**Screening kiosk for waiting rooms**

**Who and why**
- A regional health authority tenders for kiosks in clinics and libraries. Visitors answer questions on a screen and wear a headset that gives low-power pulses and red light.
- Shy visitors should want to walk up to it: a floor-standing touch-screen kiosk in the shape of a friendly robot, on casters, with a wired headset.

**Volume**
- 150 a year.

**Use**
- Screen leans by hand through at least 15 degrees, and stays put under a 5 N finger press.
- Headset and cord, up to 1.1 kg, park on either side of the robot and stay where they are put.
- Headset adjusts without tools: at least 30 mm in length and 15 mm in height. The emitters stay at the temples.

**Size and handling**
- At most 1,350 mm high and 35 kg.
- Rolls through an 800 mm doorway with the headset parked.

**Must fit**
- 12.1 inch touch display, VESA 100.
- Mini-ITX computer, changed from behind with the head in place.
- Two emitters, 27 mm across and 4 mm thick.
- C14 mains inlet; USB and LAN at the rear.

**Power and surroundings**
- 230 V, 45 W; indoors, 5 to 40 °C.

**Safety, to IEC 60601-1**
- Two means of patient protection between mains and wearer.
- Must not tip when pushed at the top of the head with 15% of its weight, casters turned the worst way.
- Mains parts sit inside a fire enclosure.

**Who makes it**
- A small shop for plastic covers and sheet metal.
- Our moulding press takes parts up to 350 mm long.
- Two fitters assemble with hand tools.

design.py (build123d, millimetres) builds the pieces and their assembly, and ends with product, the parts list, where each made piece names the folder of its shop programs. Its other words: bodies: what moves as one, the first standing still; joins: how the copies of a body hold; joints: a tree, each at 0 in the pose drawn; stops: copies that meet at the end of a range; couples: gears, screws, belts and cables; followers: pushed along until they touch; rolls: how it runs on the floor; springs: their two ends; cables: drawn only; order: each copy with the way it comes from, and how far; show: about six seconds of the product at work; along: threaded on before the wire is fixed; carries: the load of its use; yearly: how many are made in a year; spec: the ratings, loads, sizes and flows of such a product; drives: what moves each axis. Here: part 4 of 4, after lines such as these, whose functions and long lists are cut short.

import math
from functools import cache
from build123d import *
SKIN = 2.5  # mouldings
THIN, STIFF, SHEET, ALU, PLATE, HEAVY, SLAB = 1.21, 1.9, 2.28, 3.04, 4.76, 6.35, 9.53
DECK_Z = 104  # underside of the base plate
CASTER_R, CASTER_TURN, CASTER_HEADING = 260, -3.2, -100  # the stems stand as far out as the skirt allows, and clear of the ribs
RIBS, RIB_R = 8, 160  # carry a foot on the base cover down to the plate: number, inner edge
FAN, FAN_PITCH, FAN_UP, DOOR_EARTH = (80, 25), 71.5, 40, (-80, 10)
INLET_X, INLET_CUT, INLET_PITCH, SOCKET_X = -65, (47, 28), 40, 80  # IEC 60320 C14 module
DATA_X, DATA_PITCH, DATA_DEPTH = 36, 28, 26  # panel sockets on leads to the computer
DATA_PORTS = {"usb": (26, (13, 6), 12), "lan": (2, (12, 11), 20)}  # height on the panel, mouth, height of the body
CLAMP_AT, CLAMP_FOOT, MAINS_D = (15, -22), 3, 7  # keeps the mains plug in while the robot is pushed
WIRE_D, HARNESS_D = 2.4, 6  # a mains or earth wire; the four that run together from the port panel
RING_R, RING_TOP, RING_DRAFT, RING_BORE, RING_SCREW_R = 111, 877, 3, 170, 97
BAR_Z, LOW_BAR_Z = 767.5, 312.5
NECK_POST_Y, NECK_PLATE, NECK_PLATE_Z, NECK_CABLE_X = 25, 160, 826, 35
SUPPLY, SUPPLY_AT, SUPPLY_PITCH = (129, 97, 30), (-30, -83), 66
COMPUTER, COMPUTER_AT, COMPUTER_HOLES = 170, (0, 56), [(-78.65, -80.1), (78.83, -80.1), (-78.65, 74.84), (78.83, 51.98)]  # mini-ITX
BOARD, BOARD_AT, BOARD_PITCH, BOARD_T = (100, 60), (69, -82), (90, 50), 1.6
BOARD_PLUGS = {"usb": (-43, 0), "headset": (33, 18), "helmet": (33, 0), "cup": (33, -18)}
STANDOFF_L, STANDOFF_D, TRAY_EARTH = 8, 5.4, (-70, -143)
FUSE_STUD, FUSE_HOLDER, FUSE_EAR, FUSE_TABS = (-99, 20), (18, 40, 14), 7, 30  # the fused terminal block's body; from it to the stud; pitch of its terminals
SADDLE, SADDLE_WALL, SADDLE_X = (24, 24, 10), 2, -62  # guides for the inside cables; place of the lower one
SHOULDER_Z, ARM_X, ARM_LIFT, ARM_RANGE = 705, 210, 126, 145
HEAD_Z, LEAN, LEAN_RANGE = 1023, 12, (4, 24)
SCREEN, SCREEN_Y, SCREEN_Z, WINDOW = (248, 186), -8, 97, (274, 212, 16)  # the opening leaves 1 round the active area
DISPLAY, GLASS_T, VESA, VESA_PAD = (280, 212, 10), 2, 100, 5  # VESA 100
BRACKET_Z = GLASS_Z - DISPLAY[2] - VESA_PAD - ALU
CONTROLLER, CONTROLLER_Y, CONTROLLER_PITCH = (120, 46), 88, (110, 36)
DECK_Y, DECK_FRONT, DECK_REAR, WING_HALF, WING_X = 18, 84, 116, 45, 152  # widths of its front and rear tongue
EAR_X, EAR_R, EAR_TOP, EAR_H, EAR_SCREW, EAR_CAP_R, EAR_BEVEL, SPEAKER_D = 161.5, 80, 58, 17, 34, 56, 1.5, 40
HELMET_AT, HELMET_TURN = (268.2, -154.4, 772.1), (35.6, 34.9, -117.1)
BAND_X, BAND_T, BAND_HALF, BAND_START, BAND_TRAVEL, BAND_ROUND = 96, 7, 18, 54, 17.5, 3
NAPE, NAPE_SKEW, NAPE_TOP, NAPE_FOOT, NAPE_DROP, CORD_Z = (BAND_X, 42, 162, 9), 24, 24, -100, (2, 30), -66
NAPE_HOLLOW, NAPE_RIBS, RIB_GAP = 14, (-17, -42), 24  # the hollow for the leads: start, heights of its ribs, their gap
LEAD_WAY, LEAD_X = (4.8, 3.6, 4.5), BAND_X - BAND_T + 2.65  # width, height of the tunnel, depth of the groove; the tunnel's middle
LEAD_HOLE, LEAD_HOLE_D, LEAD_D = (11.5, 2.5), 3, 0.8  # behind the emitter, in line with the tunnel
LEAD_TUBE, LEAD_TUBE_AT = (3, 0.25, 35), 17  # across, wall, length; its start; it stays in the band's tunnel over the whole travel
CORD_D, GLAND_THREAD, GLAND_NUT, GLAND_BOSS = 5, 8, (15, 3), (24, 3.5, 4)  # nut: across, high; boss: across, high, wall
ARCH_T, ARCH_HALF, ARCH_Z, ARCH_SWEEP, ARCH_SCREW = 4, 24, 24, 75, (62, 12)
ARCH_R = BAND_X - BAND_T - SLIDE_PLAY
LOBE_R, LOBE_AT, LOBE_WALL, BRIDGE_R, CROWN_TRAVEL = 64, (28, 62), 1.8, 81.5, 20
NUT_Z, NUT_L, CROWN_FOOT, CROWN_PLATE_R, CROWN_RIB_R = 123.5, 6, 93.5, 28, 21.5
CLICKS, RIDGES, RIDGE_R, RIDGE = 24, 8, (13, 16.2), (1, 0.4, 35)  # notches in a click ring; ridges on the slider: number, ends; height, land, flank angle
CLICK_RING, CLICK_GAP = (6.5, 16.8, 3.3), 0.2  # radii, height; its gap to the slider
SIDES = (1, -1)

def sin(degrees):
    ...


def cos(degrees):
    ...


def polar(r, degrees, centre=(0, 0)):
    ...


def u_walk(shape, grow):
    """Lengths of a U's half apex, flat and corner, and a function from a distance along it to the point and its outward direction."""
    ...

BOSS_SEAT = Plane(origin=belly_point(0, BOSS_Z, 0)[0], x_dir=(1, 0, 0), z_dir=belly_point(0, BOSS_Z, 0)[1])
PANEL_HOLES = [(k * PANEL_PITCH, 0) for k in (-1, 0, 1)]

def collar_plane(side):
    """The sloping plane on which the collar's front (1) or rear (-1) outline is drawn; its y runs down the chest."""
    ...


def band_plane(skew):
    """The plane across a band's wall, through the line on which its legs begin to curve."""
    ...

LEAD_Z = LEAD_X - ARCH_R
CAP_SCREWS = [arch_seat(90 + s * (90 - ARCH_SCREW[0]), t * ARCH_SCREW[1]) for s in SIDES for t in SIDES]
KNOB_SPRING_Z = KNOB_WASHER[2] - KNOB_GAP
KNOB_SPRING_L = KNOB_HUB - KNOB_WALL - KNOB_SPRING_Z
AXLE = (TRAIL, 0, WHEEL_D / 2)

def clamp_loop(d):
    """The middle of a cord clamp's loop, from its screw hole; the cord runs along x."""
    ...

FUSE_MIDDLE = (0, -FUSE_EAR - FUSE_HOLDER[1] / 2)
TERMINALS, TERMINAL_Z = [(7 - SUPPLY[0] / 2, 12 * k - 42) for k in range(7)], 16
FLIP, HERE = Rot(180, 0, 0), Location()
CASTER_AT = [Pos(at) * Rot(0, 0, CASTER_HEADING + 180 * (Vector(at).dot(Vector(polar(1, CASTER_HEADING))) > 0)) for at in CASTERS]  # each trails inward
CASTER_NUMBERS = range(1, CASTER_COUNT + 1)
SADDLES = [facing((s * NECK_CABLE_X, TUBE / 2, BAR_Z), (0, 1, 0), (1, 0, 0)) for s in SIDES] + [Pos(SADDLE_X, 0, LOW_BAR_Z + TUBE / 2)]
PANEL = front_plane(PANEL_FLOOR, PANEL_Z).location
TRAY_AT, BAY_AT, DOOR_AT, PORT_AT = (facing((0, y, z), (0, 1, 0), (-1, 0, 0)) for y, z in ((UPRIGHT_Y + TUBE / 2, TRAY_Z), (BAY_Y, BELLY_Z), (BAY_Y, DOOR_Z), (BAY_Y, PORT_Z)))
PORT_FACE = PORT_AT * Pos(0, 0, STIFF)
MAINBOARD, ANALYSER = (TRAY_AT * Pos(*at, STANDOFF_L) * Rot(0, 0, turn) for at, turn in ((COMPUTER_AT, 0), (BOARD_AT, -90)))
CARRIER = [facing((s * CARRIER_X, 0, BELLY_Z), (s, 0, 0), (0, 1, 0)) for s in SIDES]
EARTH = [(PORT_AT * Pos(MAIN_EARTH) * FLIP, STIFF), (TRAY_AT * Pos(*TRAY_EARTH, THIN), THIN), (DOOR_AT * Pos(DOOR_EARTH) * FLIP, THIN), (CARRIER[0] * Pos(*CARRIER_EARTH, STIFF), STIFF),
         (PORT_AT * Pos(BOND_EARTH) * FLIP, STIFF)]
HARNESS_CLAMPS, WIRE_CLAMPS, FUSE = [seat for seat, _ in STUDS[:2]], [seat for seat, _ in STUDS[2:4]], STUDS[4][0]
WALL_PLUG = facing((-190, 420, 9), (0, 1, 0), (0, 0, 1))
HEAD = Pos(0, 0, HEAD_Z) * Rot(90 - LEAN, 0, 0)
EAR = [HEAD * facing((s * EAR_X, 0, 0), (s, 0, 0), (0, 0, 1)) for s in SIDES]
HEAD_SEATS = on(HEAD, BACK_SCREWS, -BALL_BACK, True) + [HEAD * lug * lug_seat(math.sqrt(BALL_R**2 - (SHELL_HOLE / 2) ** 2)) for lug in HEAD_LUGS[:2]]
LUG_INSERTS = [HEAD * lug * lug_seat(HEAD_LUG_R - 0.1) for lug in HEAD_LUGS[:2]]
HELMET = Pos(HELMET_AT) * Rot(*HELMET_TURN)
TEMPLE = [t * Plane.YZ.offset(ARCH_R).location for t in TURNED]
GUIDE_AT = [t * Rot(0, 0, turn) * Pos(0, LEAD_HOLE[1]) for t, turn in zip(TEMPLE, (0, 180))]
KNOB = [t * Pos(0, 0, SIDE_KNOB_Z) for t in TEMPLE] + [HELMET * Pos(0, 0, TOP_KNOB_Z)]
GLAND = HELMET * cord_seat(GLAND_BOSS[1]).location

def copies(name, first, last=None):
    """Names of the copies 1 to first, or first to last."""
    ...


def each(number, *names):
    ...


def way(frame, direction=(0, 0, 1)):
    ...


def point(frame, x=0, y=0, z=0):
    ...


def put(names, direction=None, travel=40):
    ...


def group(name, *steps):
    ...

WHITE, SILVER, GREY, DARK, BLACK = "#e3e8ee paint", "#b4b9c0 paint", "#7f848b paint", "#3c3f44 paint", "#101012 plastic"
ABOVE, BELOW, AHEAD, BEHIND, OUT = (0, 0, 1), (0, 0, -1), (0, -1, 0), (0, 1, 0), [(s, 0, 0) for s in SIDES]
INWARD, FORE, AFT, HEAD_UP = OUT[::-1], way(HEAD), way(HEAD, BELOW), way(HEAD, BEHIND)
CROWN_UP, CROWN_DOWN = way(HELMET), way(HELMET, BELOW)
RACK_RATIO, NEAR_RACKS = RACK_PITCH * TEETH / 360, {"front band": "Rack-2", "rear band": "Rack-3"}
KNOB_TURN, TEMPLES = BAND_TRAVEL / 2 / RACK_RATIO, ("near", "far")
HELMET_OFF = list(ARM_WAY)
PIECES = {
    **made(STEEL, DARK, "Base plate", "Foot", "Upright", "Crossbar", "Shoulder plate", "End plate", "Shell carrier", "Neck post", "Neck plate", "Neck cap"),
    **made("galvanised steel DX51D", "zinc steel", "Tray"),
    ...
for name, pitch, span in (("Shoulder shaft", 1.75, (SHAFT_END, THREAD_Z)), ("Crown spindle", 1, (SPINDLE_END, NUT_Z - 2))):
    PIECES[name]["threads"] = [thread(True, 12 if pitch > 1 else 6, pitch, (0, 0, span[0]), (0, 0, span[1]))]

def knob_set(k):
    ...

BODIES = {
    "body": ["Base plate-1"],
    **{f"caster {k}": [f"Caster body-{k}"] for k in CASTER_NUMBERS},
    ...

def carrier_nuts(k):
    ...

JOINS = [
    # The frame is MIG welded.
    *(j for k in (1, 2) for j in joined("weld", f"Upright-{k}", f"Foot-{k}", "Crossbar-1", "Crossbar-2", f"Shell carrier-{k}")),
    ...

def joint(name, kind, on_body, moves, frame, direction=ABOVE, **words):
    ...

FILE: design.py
JOINTS = [
    *(joint(f"swivel {k}", "hinge", "body", f"caster {k}", c * Pos(0, 0, DECK_Z - 12)) for k, c in enumerate(CASTER_AT, 1)),
    *(joint(f"wheel {k}", "hinge", f"caster {k}", f"wheel {k}", c * Pos(AXLE), BEHIND) for k, c in enumerate(CASTER_AT, 1)),
    *(joint(f"{side} shoulder", "hinge", "body", f"{side} arm", Pos(s * (ARM_X - 13), 0, SHOULDER_Z), OUT[1], range=[-ARM_LIFT, ARM_RANGE - ARM_LIFT],
            holds_by=[f"Friction washer-{2 * k}", f"Keyed washer-{k}"]) for k, (side, s) in enumerate(zip(("left", "right"), SIDES), 1)),
    joint("neck tilt", "hinge", "body", "head", Pos(0, 0, HEAD_Z), OUT[1], range=[a - LEAN for a in LEAN_RANGE], holds_by=each(1, "Hinge leaf", "Hinge base")),
    # The helmet hangs on the left arm, and is lifted off and held by hand before that arm is lowered
    {"name": "helmet off", "type": "slide", "on": "body", "moves": "helmet", "at": list(HELMET_AT), "axis": HELMET_OFF, "range": [0, 260], "loose": True},
    # Both temple knobs are turned together, to the same tick; a click moves each band 1.8. Each detent holds 0.3 N m, the two together 43 N between brow and nape (26 with no friction).
    *(joint(f"{side} knob", "hinge", "helmet", f"{side} knob", TEMPLE[k], range=[-KNOB_TURN, KNOB_TURN], holds_by=each(k + 1, "Click ring", "Slider cover")) for k, side in enumerate(TEMPLES)),
    *(joint(f"{side} click", "slide", f"{side} knob", f"{side} click", KNOB[k], range=[0, RIDGE[0] - CLICK_GAP]) for k, side in enumerate(TEMPLES)),
    *(joint(name, "slide", "helmet", name, HELMET, d, range=[-BAND_TRAVEL / 2, BAND_TRAVEL / 2]) for name, d in (("front band", AHEAD), ("rear band", BEHIND))),
    joint("top knob", "hinge", "helmet", "top knob", KNOB[2], range=[0, 360 * CROWN_TRAVEL], holds_by=["Knob washer-1", "Top cap-1"]),
    joint("crown", "slide", "helmet", "crown", HELMET * Pos(0, 0, NUT_Z), BELOW, range=[0, CROWN_TRAVEL]),
]


def shoulder_steps(k):
    out, inward = OUT[k - 1], INWARD[k - 1]
    return [
        group(f"bearing {k}", put(f"Shoulder housing-{k}"), put(f"Shoulder bush-{k}", out), put(f"Stop pin-{k}", inward),
              put(f"Friction washer-{2 * k - 1}", out), put(f"Friction washer-{2 * k}", inward)),
        put(f"@bearing {k}", inward, 25), put(copies("Housing screw", 4 * k - 3, 4 * k), out),
        group(f"side {k}", put(f"Side cover-{k}"), put(copies("Seam lug", 4 * k - 3, 4 * k), inward, 25)),
        put(f"@side {k}", out), put(copies("Cover washer", 4 * k + 1, 4 * k + 4), out), put(copies("Side screw", 4 * k - 3, 4 * k), out), put(f"Shoulder washer-{k}", out),
        group(f"arm {k}", put(f"Arm stiffener-{k}"), put(f"Arm plate-{k}", inward), put(f"Shoulder shaft-{k}", inward), put(copies("Flange screw", 4 * k - 3, 4 * k), out),
              put(f"Arm shell-{k}", out), put(f"Arm tip-{k}", out), put(copies("Arm screw", 7 * k - 6, 7 * k), inward)),
        put(f"@arm {k}", out, 70),
        *(put(name, inward, 40) for name in [f"Keyed washer-{k}", *copies("Shoulder disc spring", 4 * k - 3, 4 * k)[::-1], f"Brake washer-{k}", f"Brake nut-{k}"]),
    ]


def collar_steps(k):
    return [put(name, collar_plane(SIDES[k - 1]).z_dir, 150) for name in each(k, "Collar rim", "Collar")]


def knob_steps(k, seat):
    return [put(name, way(KNOB[k - 1]), 25) for name in [seat, *knob_set(k)]]


def temple_steps(k):
    out, inward = way(TEMPLE[k - 1]), way(TEMPLE[k - 1], BELOW)
    return [put(f"Pinion-{k}", out), put(f"Slider cover-{k}", out), put(copies("Slider screw", 2 * k - 1, 2 * k), inward, 20),
            put(each(k, "Temple pad", "Emitter"), inward, 20), *knob_steps(k, f"Click ring-{k}")]


ORDER = [
    put("Base plate-1"),
    *(step for k in CASTER_NUMBERS for step in (put([*each(k, "Caster stem", "Caster body", "Caster wheel"), *copies("Caster tyre", 2 * k - 1, 2 * k)], BELOW), put(f"Caster nut-{k}", ABOVE))),
    put(copies("Cover post", 4), ABOVE), put(copies("Post screw", 4), BELOW),
    group("base cover", put("Base cover-1"), put(copies("Base rib", RIBS), BELOW, 120), put("Black arc-1", ABOVE)),
    put("@base cover", ABOVE, 160), put("Waist cover-1", ABOVE), put(copies("Cover washer", 4), ABOVE), put(copies("Post screw", 5, 8), ABOVE),
    group("carrier 1", put("Shell carrier-1"), put(carrier_nuts(1), AHEAD, 10), put(["Earth stud-4", "Clamp stud-3"], INWARD[0], 20)),
    group("carrier 2", put("Shell carrier-2"), put(carrier_nuts(2), AHEAD, 10)),
    group("neck plate", put("Neck plate-1"), put(copies("Clinch nut", 13, 16), BELOW, 10)),
    group("frame", put("Crossbar-1"), put(copies("Upright", 2), BEHIND), put(copies("Foot", 2), BELOW), put("Crossbar-2", AHEAD),
          *(put(names, OUT[k - 1]) for k in (1, 2) for names in (f"@carrier {k}", each(k, "Shoulder plate", "End plate"))),
          put("Neck post-1", BEHIND), put("@neck plate", ABOVE, 200), put("Neck cap-1", ABOVE), put(copies("Rivet nut", 4), BEHIND)),
    put("@frame", ABOVE, 170), put(copies("Foot bolt", 4), BELOW), put(copies("Neck grommet", 2), ABOVE),
    put(["Earth lug-4", "Wire clamp-1"], OUT[0]), put(["Earth nut-4", "Clamp nut-3"], OUT[0]),
    put(copies("Cable saddle", 2), BEHIND), put("Cable saddle-3", ABOVE),
    *shoulder_steps(1), *shoulder_steps(2),
    put("Neck ring-1", ABOVE, 200), put(copies("Cover washer", 17, 20), ABOVE), put(copies("Ring screw", 4), ABOVE),
    *(step for k in range(1, 5) for step in (group(f"block {k}", put(f"Torso block-{k}"), put(f"Block insert-{k}", BEHIND)), put(f"@block {k}", AHEAD), put(f"Block screw-{k}", BEHIND))),
    group("front", put("Torso front-1"), *collar_steps(1), put("Chest boss-1", way(BOSS_SEAT.location)), put(["Push button-1", *copies("Socket", 2)], AHEAD), put(copies("Panel nut", 3), BEHIND)),
    put("@front", AHEAD, 300),
    group("electronics", put("Tray-1"), put([*copies("Standoff", 8), *each(2, "Earth stud", "Clamp stud"), "Clamp stud-5"], AHEAD),
          put([*each(2, "Earth lug", "Harness clamp"), "Fuse holder-1"], BEHIND), put([*each(2, "Earth nut", "Clamp nut"), "Clamp nut-5"], BEHIND),
          put("Power supply-1", BEHIND), put(copies("Supply screw", 2), AHEAD),
          put(each(1, "Computer", "Analyser board"), BEHIND), put(copies("Board screw", 8), BEHIND), put("Licence dongle-1", ABOVE)),
    put("@electronics", BEHIND, 200), put(copies("Tray screw", 4), BEHIND),
    put("Stop nut-1", ABOVE), put("Stop screw-1", ABOVE), *(put(each(k, "Hinge base", "Hinge leaf"), ABOVE) for k in (1, 2)), put(copies("Neck screw", 4), ABOVE),
    group("deck", put("Head deck-1"), put(copies("Clinch nut", 21, 24), FORE, 10), *(put(copies("Clinch nut", 23 + 2 * k, 24 + 2 * k), INWARD[k - 1], 10) for k in (1, 2))),
    put("@deck", HEAD_UP, 70), put(copies("Hinge screw", 4), HEAD_UP),
    *(group(f"block {k}", put(f"Head block-{k - 4}"), put(f"Block insert-{k}", AFT)) for k in range(5, 9)),
    *(group(f"lug {k}", put(f"Head lug-{k}"), put(f"Block insert-{k + 8}", way(seat))) for k, seat in enumerate(LUG_INSERTS, 1)),
    group("face", put("Display bracket-1"), put(copies("Standoff", 9, 12) + copies("Clinch nut", 17, 20), FORE), put("Display controller-1", AFT), put(copies("Board screw", 9, 12), AFT),
          *(put(f"@block {k}", FORE) for k in range(5, 9)), put(copies("Block screw", 5, 8), AFT),
          put(each(1, "Display", "Touch glass"), FORE), put(copies("Display screw", 4), AFT), put("Screen gasket-1", FORE),
          put("Head bezel-1", FORE, 120), *(put(f"@lug {k}", way(seat, BELOW), 20) for k, seat in enumerate(LUG_INSERTS, 1))),
    {"put": ["@face"], "path": [way(HEAD, (0, 45, 40)), [0, -200, 20]]}, put(copies("Deck screw", 4), AFT),
    group("skull", put("Head rear shell-1"), put(copies("Head lug", 3, 4), HEAD_UP, 20)),
    {"put": ["@skull"], "path": [way(HEAD, (0, 50, -30)), [0, 200, 20]]},
    *(put(name, way(seat)) for k, seat in enumerate(HEAD_SEATS, 1) for name in (f"Cover washer-{k + 20}", f"Head screw-{k}")),
    *(step for k in (1, 2) for step in (group(f"ear {k}", put(f"Ear-{k}"), put(f"Speaker-{k}", INWARD[k - 1]), put(f"Ear cap-{k}", OUT[k - 1])),
                                        put(f"@ear {k}", OUT[k - 1]), put(copies("Ear screw", 2 * k - 1, 2 * k), OUT[k - 1], 50))),
    # The tray and the head are wired before the back goes on. The port panel is wired as it stands off on its service loop, which leaves the supply's terminals free.
    group("back", put("Torso rear-1"), *collar_steps(2)),
    put("@back", BEHIND, 220), put(copies("Cover washer", 13, 16), BEHIND), put(copies("Rear screw", 4), BEHIND),
    group("ports", put("Port panel-1"), put(each(1, "Earth stud", "Clamp stud", "Mains inlet", "Cord clamp") + ["Earth stud-5", "Socket-3"], BEHIND), put(each(1, "USB socket", "LAN socket"), AHEAD),
          put(copies("Inlet screw", 3) + copies("Port screw", 4), BEHIND), put([*copies("Inlet nut", 3), "Panel nut-4", "Earth lug-1", "Earth lug-5", "Harness clamp-1"], AHEAD),
          put(["Earth nut-1", "Earth nut-5", "Clamp nut-1"], AHEAD)),
    put("@ports", BEHIND), put(copies("Rear screw", 5, 8), BEHIND),
    group("door", put("Service door-1"), put(["Earth stud-3", "Clamp stud-4"], BEHIND), put(["Fan-1", "Earth lug-3", "Wire clamp-2"], AHEAD),
          put(copies("Fan screw", 4), BEHIND), put([*copies("Fan nut", 4), "Earth nut-3", "Clamp nut-4"], AHEAD)),
    put("@door", BEHIND), put(copies("Rear screw", 9, 12), BEHIND),
    group("brow", put("Front band-1"), put(copies("Rack", 2), way(HELMET, BEHIND)), put("Visor-1", way(HELMET, AHEAD), 70), put("Front liner-1", CROWN_UP, 80)),
    group("nape", put("Rear band-1"), put(copies("Rack", 3, 4), way(HELMET, AHEAD)), put("Gland nut-1", way(GLAND, BELOW), 20), put("Cord grip-1", way(GLAND)),
          *(put(foam, way(GLAND, BELOW), 20) for foam in each(1, "Rear liner", "Nape pad"))),
    group("crown", put("Crown shell-1"), put("Crown nut-1", CROWN_UP), put("Crown spindle-1", CROWN_UP), put("Spindle washer-1", CROWN_DOWN), put("Spindle screw-1", CROWN_DOWN),
          put("Crown plate-1", CROWN_DOWN), put("Crown pad-1", CROWN_DOWN)),
    group("helmet", put("Top cap-1"), put(copies("Arch half", 2), CROWN_DOWN, 45),
          *(put(f"Arch screw-{k}", way(HELMET * seat.location, BELOW), 20) for k, seat in enumerate(CAP_SCREWS, 1)),
          put("@crown", CROWN_DOWN, 160), *knob_steps(3, "Knob washer-1"),
          *(put(name, direction, 20) for k, seat in enumerate(GUIDE_AT, 1) for name, direction in ((f"Lead guide-{k}", way(seat)), (f"Lead tube-{k}", way(HELMET, BEHIND)))),
          put("@brow", way(HELMET, AHEAD), 80), put("@nape", way(HELMET, BEHIND), 80), *temple_steps(1), *temple_steps(2)),
    put("@helmet", HELMET_OFF, 260),
    put(each(1, "Mains plug", "Helmet plug"), BEHIND), put("Wall plug-1", ABOVE),
]


def via(body, frame, *points):
    return [(body, (frame * Pos(*p)).position) for p in points]


def cable(d, finish, *runs):
    """A cable through the points of its runs, each passed on the way from the one before to the one after."""
    bodies, points = zip(*(station for run in runs for station in run))
    legs = [(b - a).normalized() for a, b in zip(points, points[1:])]
    ways = [(a + b).normalized() for a, b in zip([legs[0], *legs], [*legs, legs[-1]])]
    return {"d": d, "finish": finish, "through": [[body, [round(v, 2) for v in p], [round(v, 3) for v in w]] for body, p, w in zip(bodies, points, ways)]}


def leads(d, *runs):
    """A red and a black lead side by side."""
    return [cable(d, finish, *([(body, p + Vector(1, 1, 1) * (s * d / 3)) for body, p in run] for run in runs)) for s, finish in zip(SIDES, (DC, BLACK))]


def through_clamp(seat, d, *along):
    return via("body", seat * Pos(clamp_loop(d)), *[(x, 0, 0) for x in along])


def in_harness(angle):
    """One of the four wires that run together from the port panel's clamp, in a service loop under the tray, to the tray's clamp."""
    loop = via("body", TRAY_AT, (-2, -150, 102), (8, -180, 92), (0, -220, 88), (-14, -238, 62), (-8, -232, 32), (6, -204, 20), (6, -172, 20), (-4, -150, 14))
    points = [p for _, p in through_clamp(HARNESS_CLAMPS[0], HARNESS_D, 14, 6, -6, -14) + loop + through_clamp(HARNESS_CLAMPS[1], HARNESS_D, 14, 6, -6, -13)]
    run, out = [], Vector(0, *polar(1, angle))
    for before, p, after in zip([points[0], *points], points, [*points[1:], points[-1]]):
        along = ((p - before) * (after - p).length + (after - p) * (p - before).length if before != p != after else after - before).normalized()
        out = (out - along * out.dot(along)).normalized()
        run.append(("body", p + out * (WIRE_D / math.sqrt(2))))
    return run


def at_terminal(number):
    """Down onto the supply's terminals: live, neutral, earth, and two pairs for 12 V."""
    return via("body", TRAY_AT * Pos(*SUPPLY_AT, THIN) * Pos(TERMINALS[number]), (0, 0, 46), (0, 0, 32), (0, 0, TERMINAL_Z))


def at_inlet(x, y):
    return via("body", PORT_FACE * Pos(INLET_X + x, y), (0, 0, -26), (0, 0, -44))


def at_lug(stud, angle):
    return via("body", EARTH[stud][0] * Rot(0, 0, angle), (22, 0, 19), (12, 0, 4), (4.4, 0, 1))


def at_fuse(end):
    return via("body", FUSE * Pos(FUSE_MIDDLE) * Pos(0, end * FUSE_TABS / 2, FUSE_HOLDER[2]), (0, end, 32), (0, 0, 14), (0, 0, 0))


def at_header(x, y, top):
    return via("body", MAINBOARD, (x, y, top + 18), (x, y, top))


def at_board(plug):
    return via("body", ANALYSER * Pos(BOARD_PLUGS[plug]), (0, 0, 30), (0, 0, BOARD_T))


def at_port(x):
    return via("body", MAINBOARD, (x, COMPUTER / 2, 9), (x, COMPUTER / 2 + 14, 11))


def from_data(port):
    return via("body", PORT_AT * Pos(DATA_X, DATA_PORTS[port][0]), (0, 0, -DATA_DEPTH), (0, 1, -DATA_DEPTH - 16))


def from_panel(hole, back, angle):
    """From the back of the front panel, in a bow that lets the shell stand off, through the lower saddle and under the tray."""
    x, z = polar(5, angle, (0, SADDLE[1] / 2))
    return (via("body", PANEL * Pos(PANEL_HOLES[hole]), (0, 0, -back), (0, 2, -back - 24), (-12, 50, -back - 60))
            + via("body", SADDLES[2], (x, -80, z + 80), (x, -50, z + 16), (x, -12, z), (x, 12, z), (x, 56, z)))


def up_neck(side, angle):
    """Through a saddle and a neck grommet and up beside the post into the head, with a bow for the tilt."""
    x, y = polar(4.5, angle, (NECK_CABLE_X, NECK_POST_Y))
    return (via("body", HERE, (side * x, y, BAR_Z - 12), (side * x, y, NECK_PLATE_Z - 14), (side * x, y, NECK_PLATE_Z + 14), (side * (x - 7), y, RING_TOP), (side * (x + 10), y + 25, 930))
            + via("head", HEAD, (side * (x + 38), -40, NECK_POST_Y - y - 28)))


def to_controller(side, x):
    top = BRACKET_Z + ALU - STANDOFF_L - BOARD_T - 8
    return via("head", HEAD, (side * (x + 52), DECK_Y, -12), (side * (x + 30), 60, 4), (side * x, CONTROLLER_Y - 15, top - 24), (side * x, CONTROLLER_Y - 15, top))


def to_emitter(side, aside):
    """One lead from the cord's end up the rear band's hollow, in a bow that the band's travel draws out, through its tunnel, the lead tube and the guide to the back of an emitter."""
    runs, at = u_walk(NAPE, LEAD_X - BAND_X)
    y, z = LEAD_HOLE[0], side * LEAD_HOLE[1] - aside
    bow = [(4 + aside, CORD_Z + 18), (4 + aside, NAPE_RIBS[0] - 4), (24, 12 - aside), (46, -9 - aside), (66, 12 - aside), (sum(runs) - 24, z), (sum(runs) - 12, z)]
    along = [(at(side * s)[0], high) for s, high in bow]
    return (via("rear band", GLAND * Pos(side * 0.8, aside), (0, 0, 2 - GLAND_THREAD), (side * (1.5 + aside), 1.5, -GLAND_THREAD - 0.8))
            + via("rear band", HELMET * band_plane(NAPE_SKEW).location, *[(p.X, p.Y, (high + BAND_HALF + p.Y * sin(NAPE_SKEW)) / cos(NAPE_SKEW)) for p, high in along])
            + via("helmet", HELMET, *[(side * LEAD_X, aft, z) for aft in (BAND_START, LEAD_TUBE_AT + LEAD_TUBE[2] - 2, LEAD_TUBE_AT + 2, y + LEAD_Z + 1)],
                  (side * (LEAD_X - 0.9), y + 0.9, z), (side * (ARCH_R - 1), y, z), (side * (ARCH_R - ARCH_T), y, z)))


LIVE, NEUTRAL, EARTHED, DC, LAMP, SIGNAL, CORD = "#6b3a1e plastic", "#2450b4 plastic", "#7fb42a plastic", "#b42420 plastic", "#d8b820 plastic", "#55585e plastic", "black rubber"

# 230 V, 0.4 A: wall plug, cord, inlet with a switch and a 2 A fuse in both live and neutral, medical supply. The wires push onto the inlet's tabs in insulated receptacles.
# Earth: from the inlet to a stud of its own on the port panel. From the panel's second stud one wire goes to the tray and on to the supply, one to the frame and on to the door.
# The panel stands 170 off, the door 270, each on a service loop that is clamped at both ends, so that neither hangs on a terminal.
# 5 V, 0.2 A from the computer's USB: analyser board. Behind its isolating converter and optocouplers it drives the helmet's emitters by the rear socket, and the two front sockets.
# The push button closes the computer's power header. USB and LAN are led out to the port panel. No axis has a motor, so there is no stop button; the inlet's switch cuts all power.
# A cable of 3.5 mm or more is several cores in a sheath, the display's is a flat ribbon, and inside the robot all but the mains wires end in keyed plugs
CABLES = [
    cable(MAINS_D, CORD, via("body", PORT_FACE * Pos(INLET_X - 9, 0, 3), (0, 0, 48), (1, -2, 70), (22, -20, 88), (44, -31, 66)),
          via("body", PORT_FACE * Pos(CLAMP_AT) * Pos(clamp_loop(MAINS_D)), (-42, 0, 24), (-20, 0, 1), (-6, 0, 0), (6, 0, 0), (20, -1, 1), (38, -16, 24)),
          via("body", HERE, (-72, 222, 296), (-110, 272, 225), (-146, 300, 120), (-172, 322, 28), (-186, 356, 5)), via("body", WALL_PLUG, (0, 0, -18), (0, 0, 0))),
    cable(WIRE_D, LIVE, at_inlet(-14, -6), via("body", PORT_AT, (-72, -20, -50), (-64, -30, -36), (-56, -30, -14)), in_harness(135), via("body", TRAY_AT, (-54, -144, 18), (-64, -138, 44), (-78, -129, 56)), at_terminal(0)),
    cable(WIRE_D, NEUTRAL, at_inlet(-14, 6), via("body", PORT_AT, (-72, -12, -58), (-62, -33, -42), (-56, -33, -14)), in_harness(225), via("body", TRAY_AT, (-52, -141, 20), (-60, -132, 46), (-76, -118, 58)), at_terminal(1)),
    cable(WIRE_D, EARTHED, at_inlet(8, 0), via("body", PORT_AT, (INLET_X + 20, 0, -50), (INLET_X + 30, 0, -44)), at_lug(0, 180)),
    cable(WIRE_D, EARTHED, at_lug(4, 30)[::-1], via("body", PORT_AT, (-68, -30, -16), (-56, -30, -6)), in_harness(45), at_lug(1, 0)[1:]),
    cable(WIRE_D, EARTHED, at_lug(1, 180)[::-1], via("body", TRAY_AT, (-103, -134, 38), (-104, -116, 54), (-95, -104, 58)), at_terminal(2)),
    cable(WIRE_D, EARTHED, at_lug(4, 60)[::-1], via("body", PORT_AT, (-74, -37, -20), (-57, -34, -7)), in_harness(315), via("body", TRAY_AT, (-56, -149, 18), (-76, -146, 56), (-104, -112, 72), (-126, -56, 66)), at_lug(3, 270)),
    cable(WIRE_D, EARTHED, at_lug(3, 0)[:0:-1], through_clamp(WIRE_CLAMPS[0], WIRE_D, -7, -3, 3, 7), via("body", CARRIER[0], (144, 4, 10), (138, 28, 14), (122, 40, 2)),
          via("body", HERE, (100, 116, 534), (90, 108, 496), (74, 106, 500), (74, 106, 560), (74, 112, 606), (78, 132, 628), (80, 152, 620)), through_clamp(WIRE_CLAMPS[1], WIRE_D, 7, 3, -3, -7), at_lug(2, 270)[1:]),
    cable(4, DC, at_terminal(4)[::-1], via("body", TRAY_AT, (-70, -62, 64), (-32, -28, 58)), at_header(-20, -74, 11.6)),
    cable(4, DC, at_terminal(6)[::-1], via("body", TRAY_AT, (-90, -46, 58), (-96, -29, 58)), at_fuse(-1)),
    cable(4, DC, at_fuse(1)[::-1], via("body", TRAY_AT, (-96, 40, 60), (-94, 90, 46), (-66, 190, 24)), up_neck(1, 120), to_controller(1, 30)),
    *leads(1.4, via("body", DOOR_AT * Pos(0, FAN_UP), (24, -FAN[0] / 2, -20), (24, -FAN[0] / 2 - 14, -24)), via("body", TRAY_AT, (84, 10, 94), (76, -50, 92), (16, -44, 66)), at_header(0, -74, 11.6)),
    *leads(1.4, from_panel(0, 26, 30), via("body", TRAY_AT, (40, -150, 48), (30, -60, 54)), at_header(20, -74, 11.6)),
    cable(4, SIGNAL, from_panel(1, 22, 150), via("body", TRAY_AT, (78, -160, 46), (86, -132, 56)), at_board("headset")),
    cable(4, SIGNAL, from_panel(2, 22, 270), via("body", TRAY_AT, (56, -164, 46), (51, -132, 56)), at_board("cup")),
    cable(4, SIGNAL, via("body", PORT_FACE * Pos(SOCKET_X, 0), (0, 0, -22), (0, 2, -40)), via("body", TRAY_AT, (76, -100, 62)), at_board("helmet")),
    cable(3.5, SIGNAL, at_port(-8), via("body", TRAY_AT, (-8, 168, 42), (0, 140, 60), (56, 30, 58), (68, -20, 56)), at_board("usb")),
    cable(3.5, SIGNAL, at_port(-22), via("body", TRAY_AT, (-22, 170, 46), (-12, 140, 68), (32, 20, 70), (36, -62, 72)), from_data("usb")[::-1]),
    cable(5, SIGNAL, at_port(-40), via("body", TRAY_AT, (-40, 174, 50), (-24, 140, 76), (46, 30, 80), (50, -70, 66), (40, -100, 62)), from_data("lan")[::-1]),
    cable(5, CORD, at_port(36), via("body", TRAY_AT, (34, 200, 10)), up_neck(-1, 120), to_controller(-1, 36)),
    cable(3.5, SIGNAL, at_port(22), via("body", TRAY_AT, (26, 200, 4)), up_neck(-1, 240), to_controller(-1, 24)),
    cable(1, "#d8d4c4 plastic", via("head", HEAD * Pos(0, CONTROLLER_Y, BRACKET_Z), (0, 22, -10), (0, 27, -8), (0, 29, 0), (0, 22, 8), (0, SCREEN_Y + DISPLAY[1] / 2 - CONTROLLER_Y, 9))),
    *(lead for side, top, ear_place in zip(SIDES, (10.6, 6.6), EAR) for lead in leads(1.4, at_header(side * -64, 10, top)[::-1], via("body", TRAY_AT, (side * -68, 110, 48), (side * -56, 200, 30)), up_neck(side, 0),
            via("head", ear_place, (0, side * 32, -36), (0, side * 28, -8), (0, side * 16, EAR_H - SKIN - 11.5)))),
    cable(CORD_D, CORD, via("rear band", GLAND, (0, 0, 2 - GLAND_THREAD), (0, 0, 22), (0, 0, 34)),
          via("body", HERE, (292, -60, 575), (279, 40, 450), (283, 112, 300), (312, 180, 100), (312, 170, 10), (279, 125, 2.5), (285, 70, 2.5), (344, 37, 2.5), (421, 69, 2.5), (477, 161, 2.5),
              (470, 282, 2.5), (387, 334, 2.5), (280, 300, 2.5), (90, 316, 2.5), (-30, 345, 50), (-66, 276, 300)),
          via("body", PORT_FACE * Pos(SOCKET_X, 0), (0, -2, 64), (0, 0, 46))),
    *(cable(LEAD_D, finish, to_emitter(side, aside)) for side in SIDES for finish, aside in ((DC, -LEAD_D), (BLACK, 0), (LAMP, LEAD_D))),  # coil, return and lamp
]

product = {
    "name": "Health screening kiosk robot",
    "yearly": 150,
    "pieces": PIECES,
    "bodies": BODIES,
    "joins": JOINS,
    "joints": JOINTS,
    "stops": [
        *({"joint": f"{side} shoulder", "at": a, "between": each(k, "Keyed washer", "Stop pin")} for k, side in enumerate(("left", "right"), 1) for a in (-ARM_LIFT, ARM_RANGE - ARM_LIFT)),
        *({"joint": "neck tilt", "at": a - LEAN, "between": ["Head deck-1", stop]} for a, stop in zip(LEAN_RANGE, ("Stop screw-1", "Neck cap-1"))),
        *({"joint": name, "at": s * BAND_TRAVEL / 2, "between": [rack, "Slider cover-1"]} for name, rack in NEAR_RACKS.items() for s in SIDES),
        {"joint": "crown", "at": 0, "between": ["Crown shell-1", "Crown spindle-1"]},
        {"joint": "crown", "at": CROWN_TRAVEL, "between": ["Crown nut-1", "Spindle washer-1"]},
    ],
    "couples": [
        *({"follows": name, "drive": "near knob", "ratio": RACK_RATIO, "between": [rack, "Pinion-1"]} for name, rack in NEAR_RACKS.items()),
        {"follows": "far knob", "drive": "front band", "ratio": 1 / RACK_RATIO, "between": ["Pinion-2", "Rack-1"]},
        {"follows": "crown", "drive": "top knob", "ratio": 1 / 360, "between": ["Crown nut-1", "Crown spindle-1"]},
    ],
    "followers": [{"joint": f"{side} click", "between": each(k, "Click ring", "Slider cover"), "toward": -1} for k, side in enumerate(TEMPLES, 1)],
    "springs": [{"copy": f"Knob spring-{k + 1}", "from": [f"{side} click", point(KNOB[k], z=KNOB_SPRING_Z)], "to": [f"{side} knob", point(KNOB[k], z=KNOB_SPRING_Z + KNOB_SPRING_L)]} for k, side in enumerate(TEMPLES)],
    "rolls": {"along": [*polar(-1, CASTER_HEADING), 0], "wheels": [[f"wheel {k}", f"Caster tyre-{2 * k - 1}"] for k in CASTER_NUMBERS]},
    "drives": [],  # Every axis is set by hand.
    "carries": [{"on": ["Arm tip-1"], "newtons": 11}],  # the helmet and its cord; the right arm takes them as well
    "cables": CABLES,
    "order": ORDER,
    "show": [
        {"move": {"roll": 200, "right shoulder": -ARM_LIFT}, "seconds": 1.6},
        {"move": {"neck tilt": LEAN_RANGE[1] - LEAN, "right shoulder": ARM_RANGE - ARM_LIFT}, "seconds": 1.2},
        {"light": True, "seconds": 0.4},
        {"move": {"helmet off": 260, "neck tilt": LEAN_RANGE[0] - LEAN}, "seconds": 1.2},
        {"move": {"near knob": KNOB_TURN, "top knob": 1800, "left shoulder": -80, "neck tilt": 0}, "seconds": 1.6},
    ],
    "spec": {"grams": 30600, "volts": 230, "watts": 45, "mates": [["Display bracket-1", "VESA 100"]], "celsius": [5, 40]},  # The maker gives no mass; 30.6 kg is an estimate.
}
